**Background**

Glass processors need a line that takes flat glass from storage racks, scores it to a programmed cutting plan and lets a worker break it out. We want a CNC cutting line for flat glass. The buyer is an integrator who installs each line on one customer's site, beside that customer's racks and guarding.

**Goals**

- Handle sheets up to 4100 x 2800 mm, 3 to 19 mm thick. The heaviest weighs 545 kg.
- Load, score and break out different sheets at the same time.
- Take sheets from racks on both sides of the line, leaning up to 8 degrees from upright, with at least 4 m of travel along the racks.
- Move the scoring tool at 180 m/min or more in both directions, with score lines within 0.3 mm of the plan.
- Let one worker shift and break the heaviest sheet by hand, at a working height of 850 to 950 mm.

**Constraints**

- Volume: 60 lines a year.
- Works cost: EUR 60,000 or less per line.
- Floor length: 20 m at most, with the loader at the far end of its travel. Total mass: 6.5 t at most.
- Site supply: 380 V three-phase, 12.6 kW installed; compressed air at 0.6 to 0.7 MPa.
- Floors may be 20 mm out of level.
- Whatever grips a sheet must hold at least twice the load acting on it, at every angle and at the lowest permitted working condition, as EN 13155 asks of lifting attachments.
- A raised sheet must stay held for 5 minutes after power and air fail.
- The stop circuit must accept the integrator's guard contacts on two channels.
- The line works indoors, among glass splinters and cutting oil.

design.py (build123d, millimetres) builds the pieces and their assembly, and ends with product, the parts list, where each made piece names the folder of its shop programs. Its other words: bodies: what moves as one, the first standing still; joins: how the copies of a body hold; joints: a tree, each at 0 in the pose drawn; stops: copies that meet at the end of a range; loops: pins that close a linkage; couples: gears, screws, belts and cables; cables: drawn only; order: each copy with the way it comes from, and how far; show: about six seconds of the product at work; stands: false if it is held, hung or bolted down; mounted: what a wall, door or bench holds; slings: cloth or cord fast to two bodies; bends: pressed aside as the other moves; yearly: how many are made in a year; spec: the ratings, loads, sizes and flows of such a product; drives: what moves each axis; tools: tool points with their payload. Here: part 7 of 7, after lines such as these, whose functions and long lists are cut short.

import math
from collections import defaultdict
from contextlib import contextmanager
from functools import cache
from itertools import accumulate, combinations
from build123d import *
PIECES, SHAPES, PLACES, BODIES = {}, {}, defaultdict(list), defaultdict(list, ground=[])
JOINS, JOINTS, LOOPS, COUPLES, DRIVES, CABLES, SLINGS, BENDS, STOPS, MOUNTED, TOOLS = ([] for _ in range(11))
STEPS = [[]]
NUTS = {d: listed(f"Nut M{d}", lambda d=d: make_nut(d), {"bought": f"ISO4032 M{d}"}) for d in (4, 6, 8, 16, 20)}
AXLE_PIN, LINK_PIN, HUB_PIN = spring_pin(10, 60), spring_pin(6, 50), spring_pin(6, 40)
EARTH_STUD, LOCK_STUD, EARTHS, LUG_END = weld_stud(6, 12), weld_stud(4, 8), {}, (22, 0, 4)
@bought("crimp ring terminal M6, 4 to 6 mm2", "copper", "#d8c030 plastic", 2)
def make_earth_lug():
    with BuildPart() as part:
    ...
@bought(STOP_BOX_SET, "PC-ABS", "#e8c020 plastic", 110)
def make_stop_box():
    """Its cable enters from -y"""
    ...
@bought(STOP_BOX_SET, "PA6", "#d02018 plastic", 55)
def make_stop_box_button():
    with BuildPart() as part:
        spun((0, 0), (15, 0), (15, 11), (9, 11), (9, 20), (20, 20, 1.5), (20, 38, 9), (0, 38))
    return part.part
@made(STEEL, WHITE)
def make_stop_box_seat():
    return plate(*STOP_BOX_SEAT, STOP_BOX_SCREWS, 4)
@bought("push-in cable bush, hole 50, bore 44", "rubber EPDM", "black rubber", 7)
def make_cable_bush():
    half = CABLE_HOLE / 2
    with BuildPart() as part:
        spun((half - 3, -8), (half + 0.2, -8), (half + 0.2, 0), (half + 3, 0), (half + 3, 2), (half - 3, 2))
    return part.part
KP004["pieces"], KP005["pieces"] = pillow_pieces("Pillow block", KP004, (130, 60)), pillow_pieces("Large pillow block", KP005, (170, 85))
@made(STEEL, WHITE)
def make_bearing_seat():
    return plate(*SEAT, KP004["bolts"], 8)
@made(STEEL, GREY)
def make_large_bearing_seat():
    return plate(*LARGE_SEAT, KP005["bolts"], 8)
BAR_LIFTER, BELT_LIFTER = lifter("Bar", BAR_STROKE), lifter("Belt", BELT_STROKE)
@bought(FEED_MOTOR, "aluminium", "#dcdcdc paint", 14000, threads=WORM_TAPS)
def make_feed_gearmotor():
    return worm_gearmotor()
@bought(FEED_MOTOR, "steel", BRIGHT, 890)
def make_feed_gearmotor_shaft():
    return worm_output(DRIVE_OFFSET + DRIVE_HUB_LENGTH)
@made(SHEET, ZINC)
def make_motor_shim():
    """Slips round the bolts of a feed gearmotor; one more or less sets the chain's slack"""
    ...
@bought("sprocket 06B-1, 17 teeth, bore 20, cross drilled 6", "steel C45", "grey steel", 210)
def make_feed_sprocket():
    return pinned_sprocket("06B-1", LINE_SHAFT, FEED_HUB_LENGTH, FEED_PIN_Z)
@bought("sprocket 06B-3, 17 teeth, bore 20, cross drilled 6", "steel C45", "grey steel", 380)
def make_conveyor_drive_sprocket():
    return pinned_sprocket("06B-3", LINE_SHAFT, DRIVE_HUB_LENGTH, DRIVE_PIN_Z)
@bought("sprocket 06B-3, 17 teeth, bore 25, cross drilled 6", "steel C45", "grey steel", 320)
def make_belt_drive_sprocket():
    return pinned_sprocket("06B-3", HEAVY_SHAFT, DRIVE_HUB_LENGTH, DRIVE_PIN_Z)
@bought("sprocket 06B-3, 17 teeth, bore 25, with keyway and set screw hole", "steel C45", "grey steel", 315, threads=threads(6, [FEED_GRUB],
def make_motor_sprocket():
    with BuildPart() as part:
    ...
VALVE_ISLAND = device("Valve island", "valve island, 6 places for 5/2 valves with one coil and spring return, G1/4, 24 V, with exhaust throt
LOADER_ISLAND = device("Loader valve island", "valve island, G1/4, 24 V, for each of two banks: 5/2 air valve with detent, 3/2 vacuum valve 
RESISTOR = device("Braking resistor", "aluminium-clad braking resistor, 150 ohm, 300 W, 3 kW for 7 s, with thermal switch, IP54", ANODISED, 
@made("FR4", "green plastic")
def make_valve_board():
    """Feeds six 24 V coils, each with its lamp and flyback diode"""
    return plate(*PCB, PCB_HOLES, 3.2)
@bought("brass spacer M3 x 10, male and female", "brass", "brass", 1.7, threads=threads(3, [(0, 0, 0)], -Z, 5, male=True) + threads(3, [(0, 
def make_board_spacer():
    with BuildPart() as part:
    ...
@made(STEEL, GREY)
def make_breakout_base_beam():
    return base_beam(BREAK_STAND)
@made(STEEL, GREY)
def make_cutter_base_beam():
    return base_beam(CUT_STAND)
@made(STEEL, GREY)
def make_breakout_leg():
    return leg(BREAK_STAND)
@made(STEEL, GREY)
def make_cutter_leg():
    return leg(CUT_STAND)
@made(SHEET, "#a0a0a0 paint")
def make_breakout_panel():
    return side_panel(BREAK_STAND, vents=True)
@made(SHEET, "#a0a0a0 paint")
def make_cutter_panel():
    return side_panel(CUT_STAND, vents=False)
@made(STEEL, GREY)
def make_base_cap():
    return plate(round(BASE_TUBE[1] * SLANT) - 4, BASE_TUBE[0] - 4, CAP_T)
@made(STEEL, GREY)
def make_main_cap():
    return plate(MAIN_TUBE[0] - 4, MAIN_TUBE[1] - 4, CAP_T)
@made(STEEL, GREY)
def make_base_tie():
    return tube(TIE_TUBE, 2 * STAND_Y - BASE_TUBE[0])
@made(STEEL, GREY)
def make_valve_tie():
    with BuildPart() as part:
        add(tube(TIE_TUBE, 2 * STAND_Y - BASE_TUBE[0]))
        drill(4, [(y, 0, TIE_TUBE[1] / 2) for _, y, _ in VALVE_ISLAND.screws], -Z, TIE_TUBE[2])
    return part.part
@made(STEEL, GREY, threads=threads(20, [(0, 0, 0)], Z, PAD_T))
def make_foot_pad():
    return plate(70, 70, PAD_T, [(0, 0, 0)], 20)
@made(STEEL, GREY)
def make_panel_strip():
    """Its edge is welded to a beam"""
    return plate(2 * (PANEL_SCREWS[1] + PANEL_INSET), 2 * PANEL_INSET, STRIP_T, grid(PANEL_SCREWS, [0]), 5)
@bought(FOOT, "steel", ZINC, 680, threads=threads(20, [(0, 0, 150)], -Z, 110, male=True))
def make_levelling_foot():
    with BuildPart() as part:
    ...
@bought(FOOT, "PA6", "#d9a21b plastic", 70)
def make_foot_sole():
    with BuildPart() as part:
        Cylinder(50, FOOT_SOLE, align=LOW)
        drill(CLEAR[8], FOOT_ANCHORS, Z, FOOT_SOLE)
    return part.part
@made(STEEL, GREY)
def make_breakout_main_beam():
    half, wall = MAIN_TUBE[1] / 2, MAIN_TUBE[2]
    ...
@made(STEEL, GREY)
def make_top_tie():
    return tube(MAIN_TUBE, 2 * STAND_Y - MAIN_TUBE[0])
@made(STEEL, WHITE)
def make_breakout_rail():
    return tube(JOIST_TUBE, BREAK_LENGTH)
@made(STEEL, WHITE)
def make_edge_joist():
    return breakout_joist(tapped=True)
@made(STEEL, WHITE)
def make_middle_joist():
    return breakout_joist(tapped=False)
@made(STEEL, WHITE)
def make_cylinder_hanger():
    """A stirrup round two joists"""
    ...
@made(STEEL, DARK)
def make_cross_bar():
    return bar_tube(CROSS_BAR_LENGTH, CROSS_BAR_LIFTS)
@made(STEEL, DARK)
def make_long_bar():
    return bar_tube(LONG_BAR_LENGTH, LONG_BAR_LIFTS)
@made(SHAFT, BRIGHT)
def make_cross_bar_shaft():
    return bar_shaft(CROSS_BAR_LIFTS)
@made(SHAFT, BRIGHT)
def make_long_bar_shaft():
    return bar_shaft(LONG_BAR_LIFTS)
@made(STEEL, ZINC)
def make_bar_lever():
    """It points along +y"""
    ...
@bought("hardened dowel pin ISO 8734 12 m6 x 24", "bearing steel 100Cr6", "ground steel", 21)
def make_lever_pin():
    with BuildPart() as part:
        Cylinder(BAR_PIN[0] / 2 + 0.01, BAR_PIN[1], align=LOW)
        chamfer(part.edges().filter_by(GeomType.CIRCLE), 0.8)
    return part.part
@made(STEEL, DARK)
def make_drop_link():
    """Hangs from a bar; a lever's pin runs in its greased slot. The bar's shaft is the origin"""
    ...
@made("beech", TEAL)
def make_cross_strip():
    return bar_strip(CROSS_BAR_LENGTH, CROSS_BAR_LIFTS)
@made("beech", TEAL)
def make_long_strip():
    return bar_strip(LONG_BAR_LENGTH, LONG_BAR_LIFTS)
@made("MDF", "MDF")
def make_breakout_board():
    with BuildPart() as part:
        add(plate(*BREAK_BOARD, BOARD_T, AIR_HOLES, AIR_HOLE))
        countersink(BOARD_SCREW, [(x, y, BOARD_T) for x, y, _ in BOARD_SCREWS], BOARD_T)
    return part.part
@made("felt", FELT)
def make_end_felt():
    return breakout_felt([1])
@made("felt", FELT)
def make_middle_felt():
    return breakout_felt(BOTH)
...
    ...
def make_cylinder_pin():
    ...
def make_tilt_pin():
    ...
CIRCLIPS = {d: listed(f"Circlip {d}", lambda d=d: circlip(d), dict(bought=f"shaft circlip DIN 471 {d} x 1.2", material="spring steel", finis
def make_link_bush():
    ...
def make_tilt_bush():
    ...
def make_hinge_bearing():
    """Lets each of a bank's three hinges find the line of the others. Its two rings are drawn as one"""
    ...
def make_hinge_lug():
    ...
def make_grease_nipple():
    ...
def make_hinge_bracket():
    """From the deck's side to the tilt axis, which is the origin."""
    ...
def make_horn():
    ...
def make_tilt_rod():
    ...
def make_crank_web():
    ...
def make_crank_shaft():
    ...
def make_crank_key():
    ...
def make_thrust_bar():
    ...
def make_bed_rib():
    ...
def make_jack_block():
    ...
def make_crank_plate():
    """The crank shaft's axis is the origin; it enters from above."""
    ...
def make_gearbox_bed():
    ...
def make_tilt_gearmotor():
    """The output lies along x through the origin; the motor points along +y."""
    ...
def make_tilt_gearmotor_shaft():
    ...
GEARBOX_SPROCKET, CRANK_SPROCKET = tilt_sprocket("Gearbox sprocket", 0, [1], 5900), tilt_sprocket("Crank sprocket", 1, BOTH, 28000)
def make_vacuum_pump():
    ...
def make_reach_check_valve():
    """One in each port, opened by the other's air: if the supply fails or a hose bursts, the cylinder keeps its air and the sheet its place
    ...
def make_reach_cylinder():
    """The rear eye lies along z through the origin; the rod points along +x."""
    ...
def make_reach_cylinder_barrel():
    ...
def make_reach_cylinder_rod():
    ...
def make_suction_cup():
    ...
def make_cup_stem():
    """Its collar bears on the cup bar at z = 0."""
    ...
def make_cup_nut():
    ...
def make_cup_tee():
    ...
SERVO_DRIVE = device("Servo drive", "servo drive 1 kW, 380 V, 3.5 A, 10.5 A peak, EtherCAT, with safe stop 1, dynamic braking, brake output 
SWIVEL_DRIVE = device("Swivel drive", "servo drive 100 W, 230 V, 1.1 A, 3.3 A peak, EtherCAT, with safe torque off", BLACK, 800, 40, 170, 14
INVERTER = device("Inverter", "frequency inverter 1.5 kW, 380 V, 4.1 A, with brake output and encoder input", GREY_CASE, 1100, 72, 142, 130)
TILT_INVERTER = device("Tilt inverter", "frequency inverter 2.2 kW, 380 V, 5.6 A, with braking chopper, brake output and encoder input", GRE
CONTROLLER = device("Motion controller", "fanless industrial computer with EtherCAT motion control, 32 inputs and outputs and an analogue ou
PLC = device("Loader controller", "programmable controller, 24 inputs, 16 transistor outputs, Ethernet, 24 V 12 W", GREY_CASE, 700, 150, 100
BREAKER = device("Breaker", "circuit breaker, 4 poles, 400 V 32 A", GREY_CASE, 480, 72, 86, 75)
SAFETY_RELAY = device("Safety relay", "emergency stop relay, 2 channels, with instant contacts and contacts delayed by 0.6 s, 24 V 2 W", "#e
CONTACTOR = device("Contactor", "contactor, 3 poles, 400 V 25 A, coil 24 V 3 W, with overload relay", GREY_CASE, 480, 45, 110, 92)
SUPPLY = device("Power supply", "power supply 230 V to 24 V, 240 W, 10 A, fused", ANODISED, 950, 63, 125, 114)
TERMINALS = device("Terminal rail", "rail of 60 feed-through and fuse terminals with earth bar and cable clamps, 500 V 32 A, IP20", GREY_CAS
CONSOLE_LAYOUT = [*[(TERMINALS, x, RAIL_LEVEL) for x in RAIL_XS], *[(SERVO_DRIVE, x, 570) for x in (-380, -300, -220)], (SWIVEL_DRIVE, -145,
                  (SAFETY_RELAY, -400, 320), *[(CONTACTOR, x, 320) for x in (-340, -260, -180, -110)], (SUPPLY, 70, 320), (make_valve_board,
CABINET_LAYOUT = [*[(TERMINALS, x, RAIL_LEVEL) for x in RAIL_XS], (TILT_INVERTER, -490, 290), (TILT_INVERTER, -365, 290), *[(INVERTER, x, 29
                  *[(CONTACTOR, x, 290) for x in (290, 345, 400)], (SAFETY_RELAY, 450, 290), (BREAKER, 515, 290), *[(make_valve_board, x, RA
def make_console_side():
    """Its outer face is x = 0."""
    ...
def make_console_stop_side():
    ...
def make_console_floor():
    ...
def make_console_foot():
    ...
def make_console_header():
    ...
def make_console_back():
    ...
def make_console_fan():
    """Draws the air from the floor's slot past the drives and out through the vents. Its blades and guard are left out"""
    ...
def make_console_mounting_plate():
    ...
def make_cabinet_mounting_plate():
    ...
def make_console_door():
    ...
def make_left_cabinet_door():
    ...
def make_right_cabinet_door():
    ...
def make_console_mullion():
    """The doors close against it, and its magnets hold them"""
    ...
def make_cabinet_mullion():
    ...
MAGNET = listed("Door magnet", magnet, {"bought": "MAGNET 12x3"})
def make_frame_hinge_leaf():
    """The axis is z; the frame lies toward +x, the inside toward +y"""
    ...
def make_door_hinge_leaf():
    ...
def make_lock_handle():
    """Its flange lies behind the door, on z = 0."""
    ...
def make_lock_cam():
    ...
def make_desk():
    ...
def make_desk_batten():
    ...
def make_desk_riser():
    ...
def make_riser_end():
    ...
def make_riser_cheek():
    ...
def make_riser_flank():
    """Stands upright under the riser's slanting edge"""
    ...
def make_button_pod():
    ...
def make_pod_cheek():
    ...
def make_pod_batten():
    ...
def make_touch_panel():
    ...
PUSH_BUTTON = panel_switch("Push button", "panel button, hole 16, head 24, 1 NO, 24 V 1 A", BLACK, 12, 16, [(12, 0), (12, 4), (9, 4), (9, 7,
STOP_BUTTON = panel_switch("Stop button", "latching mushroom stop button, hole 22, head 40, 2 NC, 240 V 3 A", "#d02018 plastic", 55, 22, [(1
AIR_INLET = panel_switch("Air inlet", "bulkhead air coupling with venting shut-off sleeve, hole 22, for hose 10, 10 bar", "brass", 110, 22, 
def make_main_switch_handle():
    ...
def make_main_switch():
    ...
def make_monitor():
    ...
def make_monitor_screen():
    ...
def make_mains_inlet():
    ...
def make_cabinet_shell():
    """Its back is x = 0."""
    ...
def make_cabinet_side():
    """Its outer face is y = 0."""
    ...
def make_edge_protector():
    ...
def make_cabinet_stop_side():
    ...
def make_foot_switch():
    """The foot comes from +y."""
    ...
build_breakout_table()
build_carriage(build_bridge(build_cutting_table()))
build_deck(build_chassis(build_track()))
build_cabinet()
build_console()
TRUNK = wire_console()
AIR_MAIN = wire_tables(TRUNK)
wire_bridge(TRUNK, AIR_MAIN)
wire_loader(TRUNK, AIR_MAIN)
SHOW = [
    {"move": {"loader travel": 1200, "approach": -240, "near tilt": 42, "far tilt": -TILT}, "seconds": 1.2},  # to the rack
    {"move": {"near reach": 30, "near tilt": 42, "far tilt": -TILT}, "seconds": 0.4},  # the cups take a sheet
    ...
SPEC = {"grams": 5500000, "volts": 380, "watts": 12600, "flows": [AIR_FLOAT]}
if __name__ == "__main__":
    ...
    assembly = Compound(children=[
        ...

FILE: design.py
        *[place * make_switch_bracket() for place in PLACES["Switch bracket"]],  # Switch bracket
        *[place * make_deck_trough() for place in PLACES["Deck trough"]],  # Deck trough
        *[place * SHAPES["Deck roller stud"]() for place in PLACES["Deck roller stud"]],  # Deck roller stud
        *[place * SHAPES["Deck roller"]() for place in PLACES["Deck roller"]],  # Deck roller
        *[place * SHAPES["Conveyor chain 252"]() for place in PLACES["Conveyor chain 252"]],  # Conveyor chain 252
        *[place * SHAPES["Conveyor chain 347"]() for place in PLACES["Conveyor chain 347"]],  # Conveyor chain 347
        *[place * SHAPES["Conveyor chain 357"]() for place in PLACES["Conveyor chain 357"]],  # Conveyor chain 357
        *[place * SHAPES["Conveyor chain 442"]() for place in PLACES["Conveyor chain 442"]],  # Conveyor chain 442
        *[place * SHAPES["Conveyor drive chain"]() for place in PLACES["Conveyor drive chain"]],  # Conveyor drive chain
        *[place * make_deck_side() for place in PLACES["Deck side"]],  # Deck side
        *[place * make_deck_tie() for place in PLACES["Deck tie"]],  # Deck tie
        *[place * make_cabinet_tie() for place in PLACES["Cabinet tie"]],  # Cabinet tie
        *[place * make_deck_spine() for place in PLACES["Deck spine"]],  # Deck spine
        *[place * make_deck_cap() for place in PLACES["Deck cap"]],  # Deck cap
        *[place * make_duct_cap() for place in PLACES["Duct cap"]],  # Duct cap
        *[place * make_carrier() for place in PLACES["Carrier"]],  # Carrier
        *[place * make_vacuum_tank_tee() for place in PLACES["Vacuum tank tee"]],  # Vacuum tank tee
        *[place * make_carrier_cap() for place in PLACES["Carrier cap"]],  # Carrier cap
        *[place * make_roller_plate() for place in PLACES["Roller plate"]],  # Roller plate
        *[place * make_bed_spacer() for place in PLACES["Bed spacer"]],  # Bed spacer
        *[place * make_approach_bed() for place in PLACES["Approach bed"]],  # Approach bed
        *[place * make_feed_motor_seat() for place in PLACES["Feed motor seat"]],  # Feed motor seat
        *[place * make_post() for place in PLACES["Post"]],  # Post
        *[place * make_tensioner_post() for place in PLACES["Tensioner post"]],  # Tensioner post
        *[place * make_chain_tensioner() for place in PLACES["Chain tensioner"]],  # Chain tensioner
        *[place * make_spine_post() for place in PLACES["Spine post"]],  # Spine post
        *[place * make_nose_arm() for place in PLACES["Nose arm"]],  # Nose arm
        *[place * make_nose_brace() for place in PLACES["Nose brace"]],  # Nose brace
        *[place * make_post_tie() for place in PLACES["Post tie"]],  # Post tie
        *[place * make_conveyor_shaft() for place in PLACES["Conveyor shaft"]],  # Conveyor shaft
        *[place * make_wheel_hub() for place in PLACES["Wheel hub"]],  # Wheel hub
        *[place * make_wheel_tyre() for place in PLACES["Wheel tyre"]],  # Wheel tyre
        *[place * make_approach_gearmotor() for place in PLACES["Approach gearmotor"]],  # Approach gearmotor
        *[place * make_approach_gearmotor_shaft() for place in PLACES["Approach gearmotor shaft"]],  # Approach gearmotor shaft
        *[place * SHAPES["Tilt chain"]() for place in PLACES["Tilt chain"]],  # Tilt chain
        *[place * make_pivot_beam() for place in PLACES["Pivot beam"]],  # Pivot beam
        *[place * make_pivot_cap() for place in PLACES["Pivot cap"]],  # Pivot cap
        *[place * make_left_arm_half() for place in PLACES["Left arm half"]],  # Left arm half
        *[place * make_right_arm_half() for place in PLACES["Right arm half"]],  # Right arm half
        *[place * make_cup_bar() for place in PLACES["Cup bar"]],  # Cup bar
        *[place * make_lower_link() for place in PLACES["Lower link"]],  # Lower link
        *[place * make_upper_link() for place in PLACES["Upper link"]],  # Upper link
        *[place * make_reach_lever() for place in PLACES["Reach lever"]],  # Reach lever
        *[place * make_torque_tube() for place in PLACES["Torque tube"]],  # Torque tube
        *[place * make_reach_shaft() for place in PLACES["Reach shaft"]],  # Reach shaft
        *[place * make_link_pin() for place in PLACES["Link pin"]],  # Link pin
        *[place * make_cylinder_pin() for place in PLACES["Cylinder pin"]],  # Cylinder pin
        *[place * make_tilt_pin() for place in PLACES["Tilt pin"]],  # Tilt pin
        *[place * SHAPES["Circlip 20"]() for place in PLACES["Circlip 20"]],  # Circlip 20
        *[place * SHAPES["Circlip 25"]() for place in PLACES["Circlip 25"]],  # Circlip 25
        *[place * make_link_bush() for place in PLACES["Link bush"]],  # Link bush
        *[place * make_tilt_bush() for place in PLACES["Tilt bush"]],  # Tilt bush
        *[place * make_hinge_bearing() for place in PLACES["Hinge bearing"]],  # Hinge bearing
        *[place * make_hinge_lug() for place in PLACES["Hinge lug"]],  # Hinge lug
        *[place * make_grease_nipple() for place in PLACES["Grease nipple"]],  # Grease nipple
        *[place * make_hinge_bracket() for place in PLACES["Hinge bracket"]],  # Hinge bracket
        *[place * make_horn() for place in PLACES["Horn"]],  # Horn
        *[place * make_tilt_rod() for place in PLACES["Tilt rod"]],  # Tilt rod
        *[place * make_crank_web() for place in PLACES["Crank web"]],  # Crank web
        *[place * make_crank_shaft() for place in PLACES["Crank shaft"]],  # Crank shaft
        *[place * make_crank_key() for place in PLACES["Crank key"]],  # Crank key
        *[place * make_thrust_bar() for place in PLACES["Thrust bar"]],  # Thrust bar
        *[place * make_bed_rib() for place in PLACES["Bed rib"]],  # Bed rib
        *[place * make_jack_block() for place in PLACES["Jack block"]],  # Jack block
        *[place * make_crank_plate() for place in PLACES["Crank plate"]],  # Crank plate
        *[place * make_gearbox_bed() for place in PLACES["Gearbox bed"]],  # Gearbox bed
        *[place * make_tilt_gearmotor() for place in PLACES["Tilt gearmotor"]],  # Tilt gearmotor
        *[place * make_tilt_gearmotor_shaft() for place in PLACES["Tilt gearmotor shaft"]],  # Tilt gearmotor shaft
        *[place * SHAPES["Gearbox sprocket"]() for place in PLACES["Gearbox sprocket"]],  # Gearbox sprocket
        *[place * SHAPES["Crank sprocket"]() for place in PLACES["Crank sprocket"]],  # Crank sprocket
        *[place * make_vacuum_pump() for place in PLACES["Vacuum pump"]],  # Vacuum pump
        *[place * make_reach_check_valve() for place in PLACES["Reach check valve"]],  # Reach check valve
        *[place * make_reach_cylinder() for place in PLACES["Reach cylinder"]],  # Reach cylinder
        *[place * make_reach_cylinder_barrel() for place in PLACES["Reach cylinder barrel"]],  # Reach cylinder barrel
        *[place * make_reach_cylinder_rod() for place in PLACES["Reach cylinder rod"]],  # Reach cylinder rod
        *[place * make_suction_cup() for place in PLACES["Suction cup"]],  # Suction cup
        *[place * make_cup_stem() for place in PLACES["Cup stem"]],  # Cup stem
        *[place * make_cup_nut() for place in PLACES["Cup nut"]],  # Cup nut
        *[place * make_cup_tee() for place in PLACES["Cup tee"]],  # Cup tee
        *[place * SHAPES["Servo drive"]() for place in PLACES["Servo drive"]],  # Servo drive
        *[place * SHAPES["Swivel drive"]() for place in PLACES["Swivel drive"]],  # Swivel drive
        *[place * SHAPES["Inverter"]() for place in PLACES["Inverter"]],  # Inverter
        *[place * SHAPES["Tilt inverter"]() for place in PLACES["Tilt inverter"]],  # Tilt inverter
        *[place * SHAPES["Motion controller"]() for place in PLACES["Motion controller"]],  # Motion controller
        *[place * SHAPES["Loader controller"]() for place in PLACES["Loader controller"]],  # Loader controller
        *[place * SHAPES["Breaker"]() for place in PLACES["Breaker"]],  # Breaker
        *[place * SHAPES["Safety relay"]() for place in PLACES["Safety relay"]],  # Safety relay
        *[place * SHAPES["Contactor"]() for place in PLACES["Contactor"]],  # Contactor
        *[place * SHAPES["Power supply"]() for place in PLACES["Power supply"]],  # Power supply
        *[place * SHAPES["Terminal rail"]() for place in PLACES["Terminal rail"]],  # Terminal rail
        *[place * make_console_side() for place in PLACES["Console side"]],  # Console side
        *[place * make_console_stop_side() for place in PLACES["Console stop side"]],  # Console stop side
        *[place * make_console_floor() for place in PLACES["Console floor"]],  # Console floor
        *[place * make_console_foot() for place in PLACES["Console foot"]],  # Console foot
        *[place * make_console_header() for place in PLACES["Console header"]],  # Console header
        *[place * make_console_back() for place in PLACES["Console back"]],  # Console back
        *[place * make_console_fan() for place in PLACES["Console fan"]],  # Console fan
        *[place * make_console_mounting_plate() for place in PLACES["Console mounting plate"]],  # Console mounting plate
        *[place * make_cabinet_mounting_plate() for place in PLACES["Cabinet mounting plate"]],  # Cabinet mounting plate
        *[place * make_console_door() for place in PLACES["Console door"]],  # Console door
        *[place * make_left_cabinet_door() for place in PLACES["Left cabinet door"]],  # Left cabinet door
        *[place * make_right_cabinet_door() for place in PLACES["Right cabinet door"]],  # Right cabinet door
        *[place * make_console_mullion() for place in PLACES["Console mullion"]],  # Console mullion
        *[place * make_cabinet_mullion() for place in PLACES["Cabinet mullion"]],  # Cabinet mullion
        *[place * SHAPES["Door magnet"]() for place in PLACES["Door magnet"]],  # Door magnet
        *[place * make_frame_hinge_leaf() for place in PLACES["Frame hinge leaf"]],  # Frame hinge leaf
        *[place * make_door_hinge_leaf() for place in PLACES["Door hinge leaf"]],  # Door hinge leaf
        *[place * make_lock_handle() for place in PLACES["Lock handle"]],  # Lock handle
        *[place * make_lock_cam() for place in PLACES["Lock cam"]],  # Lock cam
        *[place * make_desk() for place in PLACES["Desk"]],  # Desk
        *[place * make_desk_batten() for place in PLACES["Desk batten"]],  # Desk batten
        *[place * make_desk_riser() for place in PLACES["Desk riser"]],  # Desk riser
        *[place * make_riser_end() for place in PLACES["Riser end"]],  # Riser end
        *[place * make_riser_cheek() for place in PLACES["Riser cheek"]],  # Riser cheek
        *[place * make_riser_flank() for place in PLACES["Riser flank"]],  # Riser flank
        *[place * make_button_pod() for place in PLACES["Button pod"]],  # Button pod
        *[place * make_pod_cheek() for place in PLACES["Pod cheek"]],  # Pod cheek
        *[place * make_pod_batten() for place in PLACES["Pod batten"]],  # Pod batten

        *[place * make_touch_panel() for place in PLACES["Touch panel"]],  # Touch panel
        *[place * SHAPES["Push button"]() for place in PLACES["Push button"]],  # Push button
        *[place * SHAPES["Push button nut"]() for place in PLACES["Push button nut"]],  # Push button nut
        *[place * SHAPES["Stop button"]() for place in PLACES["Stop button"]],  # Stop button
        *[place * SHAPES["Stop button nut"]() for place in PLACES["Stop button nut"]],  # Stop button nut
        *[place * SHAPES["Air inlet"]() for place in PLACES["Air inlet"]],  # Air inlet
        *[place * SHAPES["Air inlet nut"]() for place in PLACES["Air inlet nut"]],  # Air inlet nut
        *[place * make_main_switch_handle() for place in PLACES["Main switch handle"]],  # Main switch handle
        *[place * make_main_switch() for place in PLACES["Main switch"]],  # Main switch
        *[place * make_monitor() for place in PLACES["Monitor"]],  # Monitor
        *[place * make_monitor_screen() for place in PLACES["Monitor screen"]],  # Monitor screen
        *[place * make_mains_inlet() for place in PLACES["Mains inlet"]],  # Mains inlet
        *[place * make_cabinet_shell() for place in PLACES["Cabinet shell"]],  # Cabinet shell
        *[place * make_cabinet_side() for place in PLACES["Cabinet side"]],  # Cabinet side
        *[place * make_edge_protector() for place in PLACES["Edge protector"]],  # Edge protector
        *[place * make_cabinet_stop_side() for place in PLACES["Cabinet stop side"]],  # Cabinet stop side
        *[place * make_foot_switch() for place in PLACES["Foot switch"]],  # Foot switch
        *[place * SHAPES["Bolt M8x16"]() for place in PLACES["Bolt M8x16"]],  # Bolt M8x16
        *[place * SHAPES["Button screw M4x8"]() for place in PLACES["Button screw M4x8"]],  # Button screw M4x8
        *[place * SHAPES["Button screw M5x10"]() for place in PLACES["Button screw M5x10"]],  # Button screw M5x10
        *[place * SHAPES["Cap screw M10x20"]() for place in PLACES["Cap screw M10x20"]],  # Cap screw M10x20
        *[place * SHAPES["Set screw M4x5"]() for place in PLACES["Set screw M4x5"]],  # Set screw M4x5
        *[place * SHAPES["Cap screw M8x18"]() for place in PLACES["Cap screw M8x18"]],  # Cap screw M8x18
        *[place * SHAPES["Cap screw M8x16"]() for place in PLACES["Cap screw M8x16"]],  # Cap screw M8x16
        *[place * SHAPES["Countersunk screw M4x25"]() for place in PLACES["Countersunk screw M4x25"]],  # Countersunk screw M4x25
        *[place * SHAPES["Cap screw M10x25"]() for place in PLACES["Cap screw M10x25"]],  # Cap screw M10x25
        *[place * SHAPES["Cap screw M8x12"]() for place in PLACES["Cap screw M8x12"]],  # Cap screw M8x12
        *[place * SHAPES["Bolt M8x40"]() for place in PLACES["Bolt M8x40"]],  # Bolt M8x40
        *[place * SHAPES["Set screw M6x8"]() for place in PLACES["Set screw M6x8"]],  # Set screw M6x8
        *[place * SHAPES["Bolt M8x80"]() for place in PLACES["Bolt M8x80"]],  # Bolt M8x80
        *[place * SHAPES["Cap screw M8x30"]() for place in PLACES["Cap screw M8x30"]],  # Cap screw M8x30
        *[place * SHAPES["Cap screw M6x30"]() for place in PLACES["Cap screw M6x30"]],  # Cap screw M6x30
        *[place * SHAPES["Cap screw M10x45"]() for place in PLACES["Cap screw M10x45"]],  # Cap screw M10x45
        *[place * SHAPES["Countersunk screw M8x30"]() for place in PLACES["Countersunk screw M8x30"]],  # Countersunk screw M8x30
        *[place * SHAPES["Set screw M6x10"]() for place in PLACES["Set screw M6x10"]],  # Set screw M6x10
        *[place * SHAPES["Cap screw M6x20"]() for place in PLACES["Cap screw M6x20"]],  # Cap screw M6x20
        *[place * SHAPES["Button screw M5x16"]() for place in PLACES["Button screw M5x16"]],  # Button screw M5x16
        *[place * SHAPES["Cap screw M10x30"]() for place in PLACES["Cap screw M10x30"]],  # Cap screw M10x30
        *[place * SHAPES["Button screw M5x8"]() for place in PLACES["Button screw M5x8"]],  # Button screw M5x8
        *[place * SHAPES["Button screw M5x12"]() for place in PLACES["Button screw M5x12"]],  # Button screw M5x12
        *[place * SHAPES["Cap screw M5x20"]() for place in PLACES["Cap screw M5x20"]],  # Cap screw M5x20
        *[place * SHAPES["Cap screw M5x18"]() for place in PLACES["Cap screw M5x18"]],  # Cap screw M5x18
        *[place * SHAPES["Cap screw M4x20"]() for place in PLACES["Cap screw M4x20"]],  # Cap screw M4x20
        *[place * SHAPES["Cap screw M5x50"]() for place in PLACES["Cap screw M5x50"]],  # Cap screw M5x50
        *[place * SHAPES["Cap screw M4x14"]() for place in PLACES["Cap screw M4x14"]],  # Cap screw M4x14
        *[place * SHAPES["Cap screw M3x10"]() for place in PLACES["Cap screw M3x10"]],  # Cap screw M3x10
        *[place * SHAPES["Set screw M4x4"]() for place in PLACES["Set screw M4x4"]],  # Set screw M4x4
        *[place * SHAPES["Set screw M4x8"]() for place in PLACES["Set screw M4x8"]],  # Set screw M4x8
        *[place * SHAPES["Cap screw M5x60"]() for place in PLACES["Cap screw M5x60"]],  # Cap screw M5x60
        *[place * SHAPES["Cap screw M6x16"]() for place in PLACES["Cap screw M6x16"]],  # Cap screw M6x16
        *[place * SHAPES["Cap screw M6x18"]() for place in PLACES["Cap screw M6x18"]],  # Cap screw M6x18
        *[place * SHAPES["Cap screw M3x6"]() for place in PLACES["Cap screw M3x6"]],  # Cap screw M3x6
        *[place * SHAPES["Button screw M4x10"]() for place in PLACES["Button screw M4x10"]],  # Button screw M4x10
        *[place * SHAPES["Bolt M10x25"]() for place in PLACES["Bolt M10x25"]],  # Bolt M10x25
        *[place * SHAPES["Cap screw M8x20"]() for place in PLACES["Cap screw M8x20"]],  # Cap screw M8x20
        *[place * SHAPES["Bolt M12x30"]() for place in PLACES["Bolt M12x30"]],  # Bolt M12x30
        *[place * SHAPES["Set screw M8x10"]() for place in PLACES["Set screw M8x10"]],  # Set screw M8x10
        *[place * SHAPES["Bolt M10x35"]() for place in PLACES["Bolt M10x35"]],  # Bolt M10x35
        *[place * SHAPES["Set screw M6x12"]() for place in PLACES["Set screw M6x12"]],  # Set screw M6x12
        *[place * SHAPES["Cap screw M8x35"]() for place in PLACES["Cap screw M8x35"]],  # Cap screw M8x35
        *[place * SHAPES["Set screw M10x20"]() for place in PLACES["Set screw M10x20"]],  # Set screw M10x20
        *[place * SHAPES["Bolt M16x40"]() for place in PLACES["Bolt M16x40"]],  # Bolt M16x40
        *[place * SHAPES["Bolt M16x60"]() for place in PLACES["Bolt M16x60"]],  # Bolt M16x60
        *[place * SHAPES["Cap screw M6x8"]() for place in PLACES["Cap screw M6x8"]],  # Cap screw M6x8
        *[place * SHAPES["Set screw M6x6"]() for place in PLACES["Set screw M6x6"]],  # Set screw M6x6
        *[place * SHAPES["Cap screw M5x8"]() for place in PLACES["Cap screw M5x8"]],  # Cap screw M5x8
        *[place * SHAPES["Button screw M4x12"]() for place in PLACES["Button screw M4x12"]],  # Button screw M4x12
        *[place * SHAPES["Cap screw M3x5"]() for place in PLACES["Cap screw M3x5"]],  # Cap screw M3x5
        *[place * SHAPES["Cap screw M5x10"]() for place in PLACES["Cap screw M5x10"]],  # Cap screw M5x10
    ])

product = {
    "name": "CNC glass cutting line",
    "yearly": 60,
    "pieces": {name: entry for name, entry in PIECES.items() if PLACES[name]},
    "bodies": BODIES,
    "joins": JOINS,
    "joints": JOINTS,
    "stops": STOPS,
    "loops": LOOPS,
    "couples": COUPLES,
    "drives": DRIVES,
    "tools": TOOLS,
    "slings": SLINGS,
    "bends": BENDS,
    # Supply: 380 V, 3 phases, N and PE, 32 A inlet at the console (12.6 kW in all), through the lockable main switch in its side and its breaker; one 5-core cable on to the loader cabinet's breaker.
    #   Each drive, contactor and power supply is fed through its own fuse terminals.
    # Earth: from the terminal rails' earth bars a lead goes to a stud on each table, the bridge, chassis, deck, desk, both cabinets and each door; motors have theirs in their cables.
    # 24 V, 10 A from one power supply in each cabinet: controllers, relays, contactor coils, servo brakes, valve boards, sensors, screens, the console's fan. Air: 0.6 to 0.7 MPa at the console's coupling, on to the valve islands and the head.
    # Console: bridge (2) and carriage servos, 3.5 A and 10.5 A peak each, from the servo drives, and the swivel servo from the swivel drive, by one hybrid cable each for power,
    #   brake and encoder, through the table's and the bridge's cable chains; a braking resistor on each bridge drive; belt gearmotor and its encoder from the inverter; each blower from a contactor.
    #   Motion controller: the bridge's three limit switches; the carriage's, the edge finder and the oil level by the carriage's valve board; pedals, push buttons, touch panel, monitor.
    #   Its outputs switch the console's valve board (six coils: five bars and the belt lift) and the carriage's (two coils: head and oil).
    #   Its analogue output sets the head regulator, by a screened pair in the carriage's control cable; 24 V come beside it.
    # Loader cabinet: both tilt gearmotors, 4 A each, from the tilt inverters, whose choppers send the 5.2 kJ of a sheet that is laid down (1 kW at most) into a braking resistor each;
    #   travel, approach and conveyor gearmotors from the inverters; each brake and encoder from its inverter, in the motor's cable; vacuum pump from a contactor;
    #   home switch, glass feelers and vacuum switches to the loader controller, which switches two valve boards (ten coils: for each bank two for reach, two for vacuum, one for release).
    # Vacuum: pump, its check valve, both tanks, then for each bank a check valve, a valve with detent and a switch, and for each cup a flow valve.
    # Stop: six buttons (console, loader cabinet, bridge, three at the breakout table) and the light curtain each open both safety relays, on two channels. The instant contacts make the drives brake:
    #   the bridge stands after 0.4 s. The delayed ones then drop two main contactors in series, and all brakes close. Without power the servos brake by their shorted windings and their brakes;
    #   the shock absorbers take bridge and carriage from full speed. Head, bars and belts go to rest; the loader's valves stay where they are, and the tanks keep the sheet on its cups.
    "cables": CABLES,
    "order": STEPS[0],
    "stands": False,
    "mounted": MOUNTED,
    "show": SHOW,
    "spec": SPEC,
}
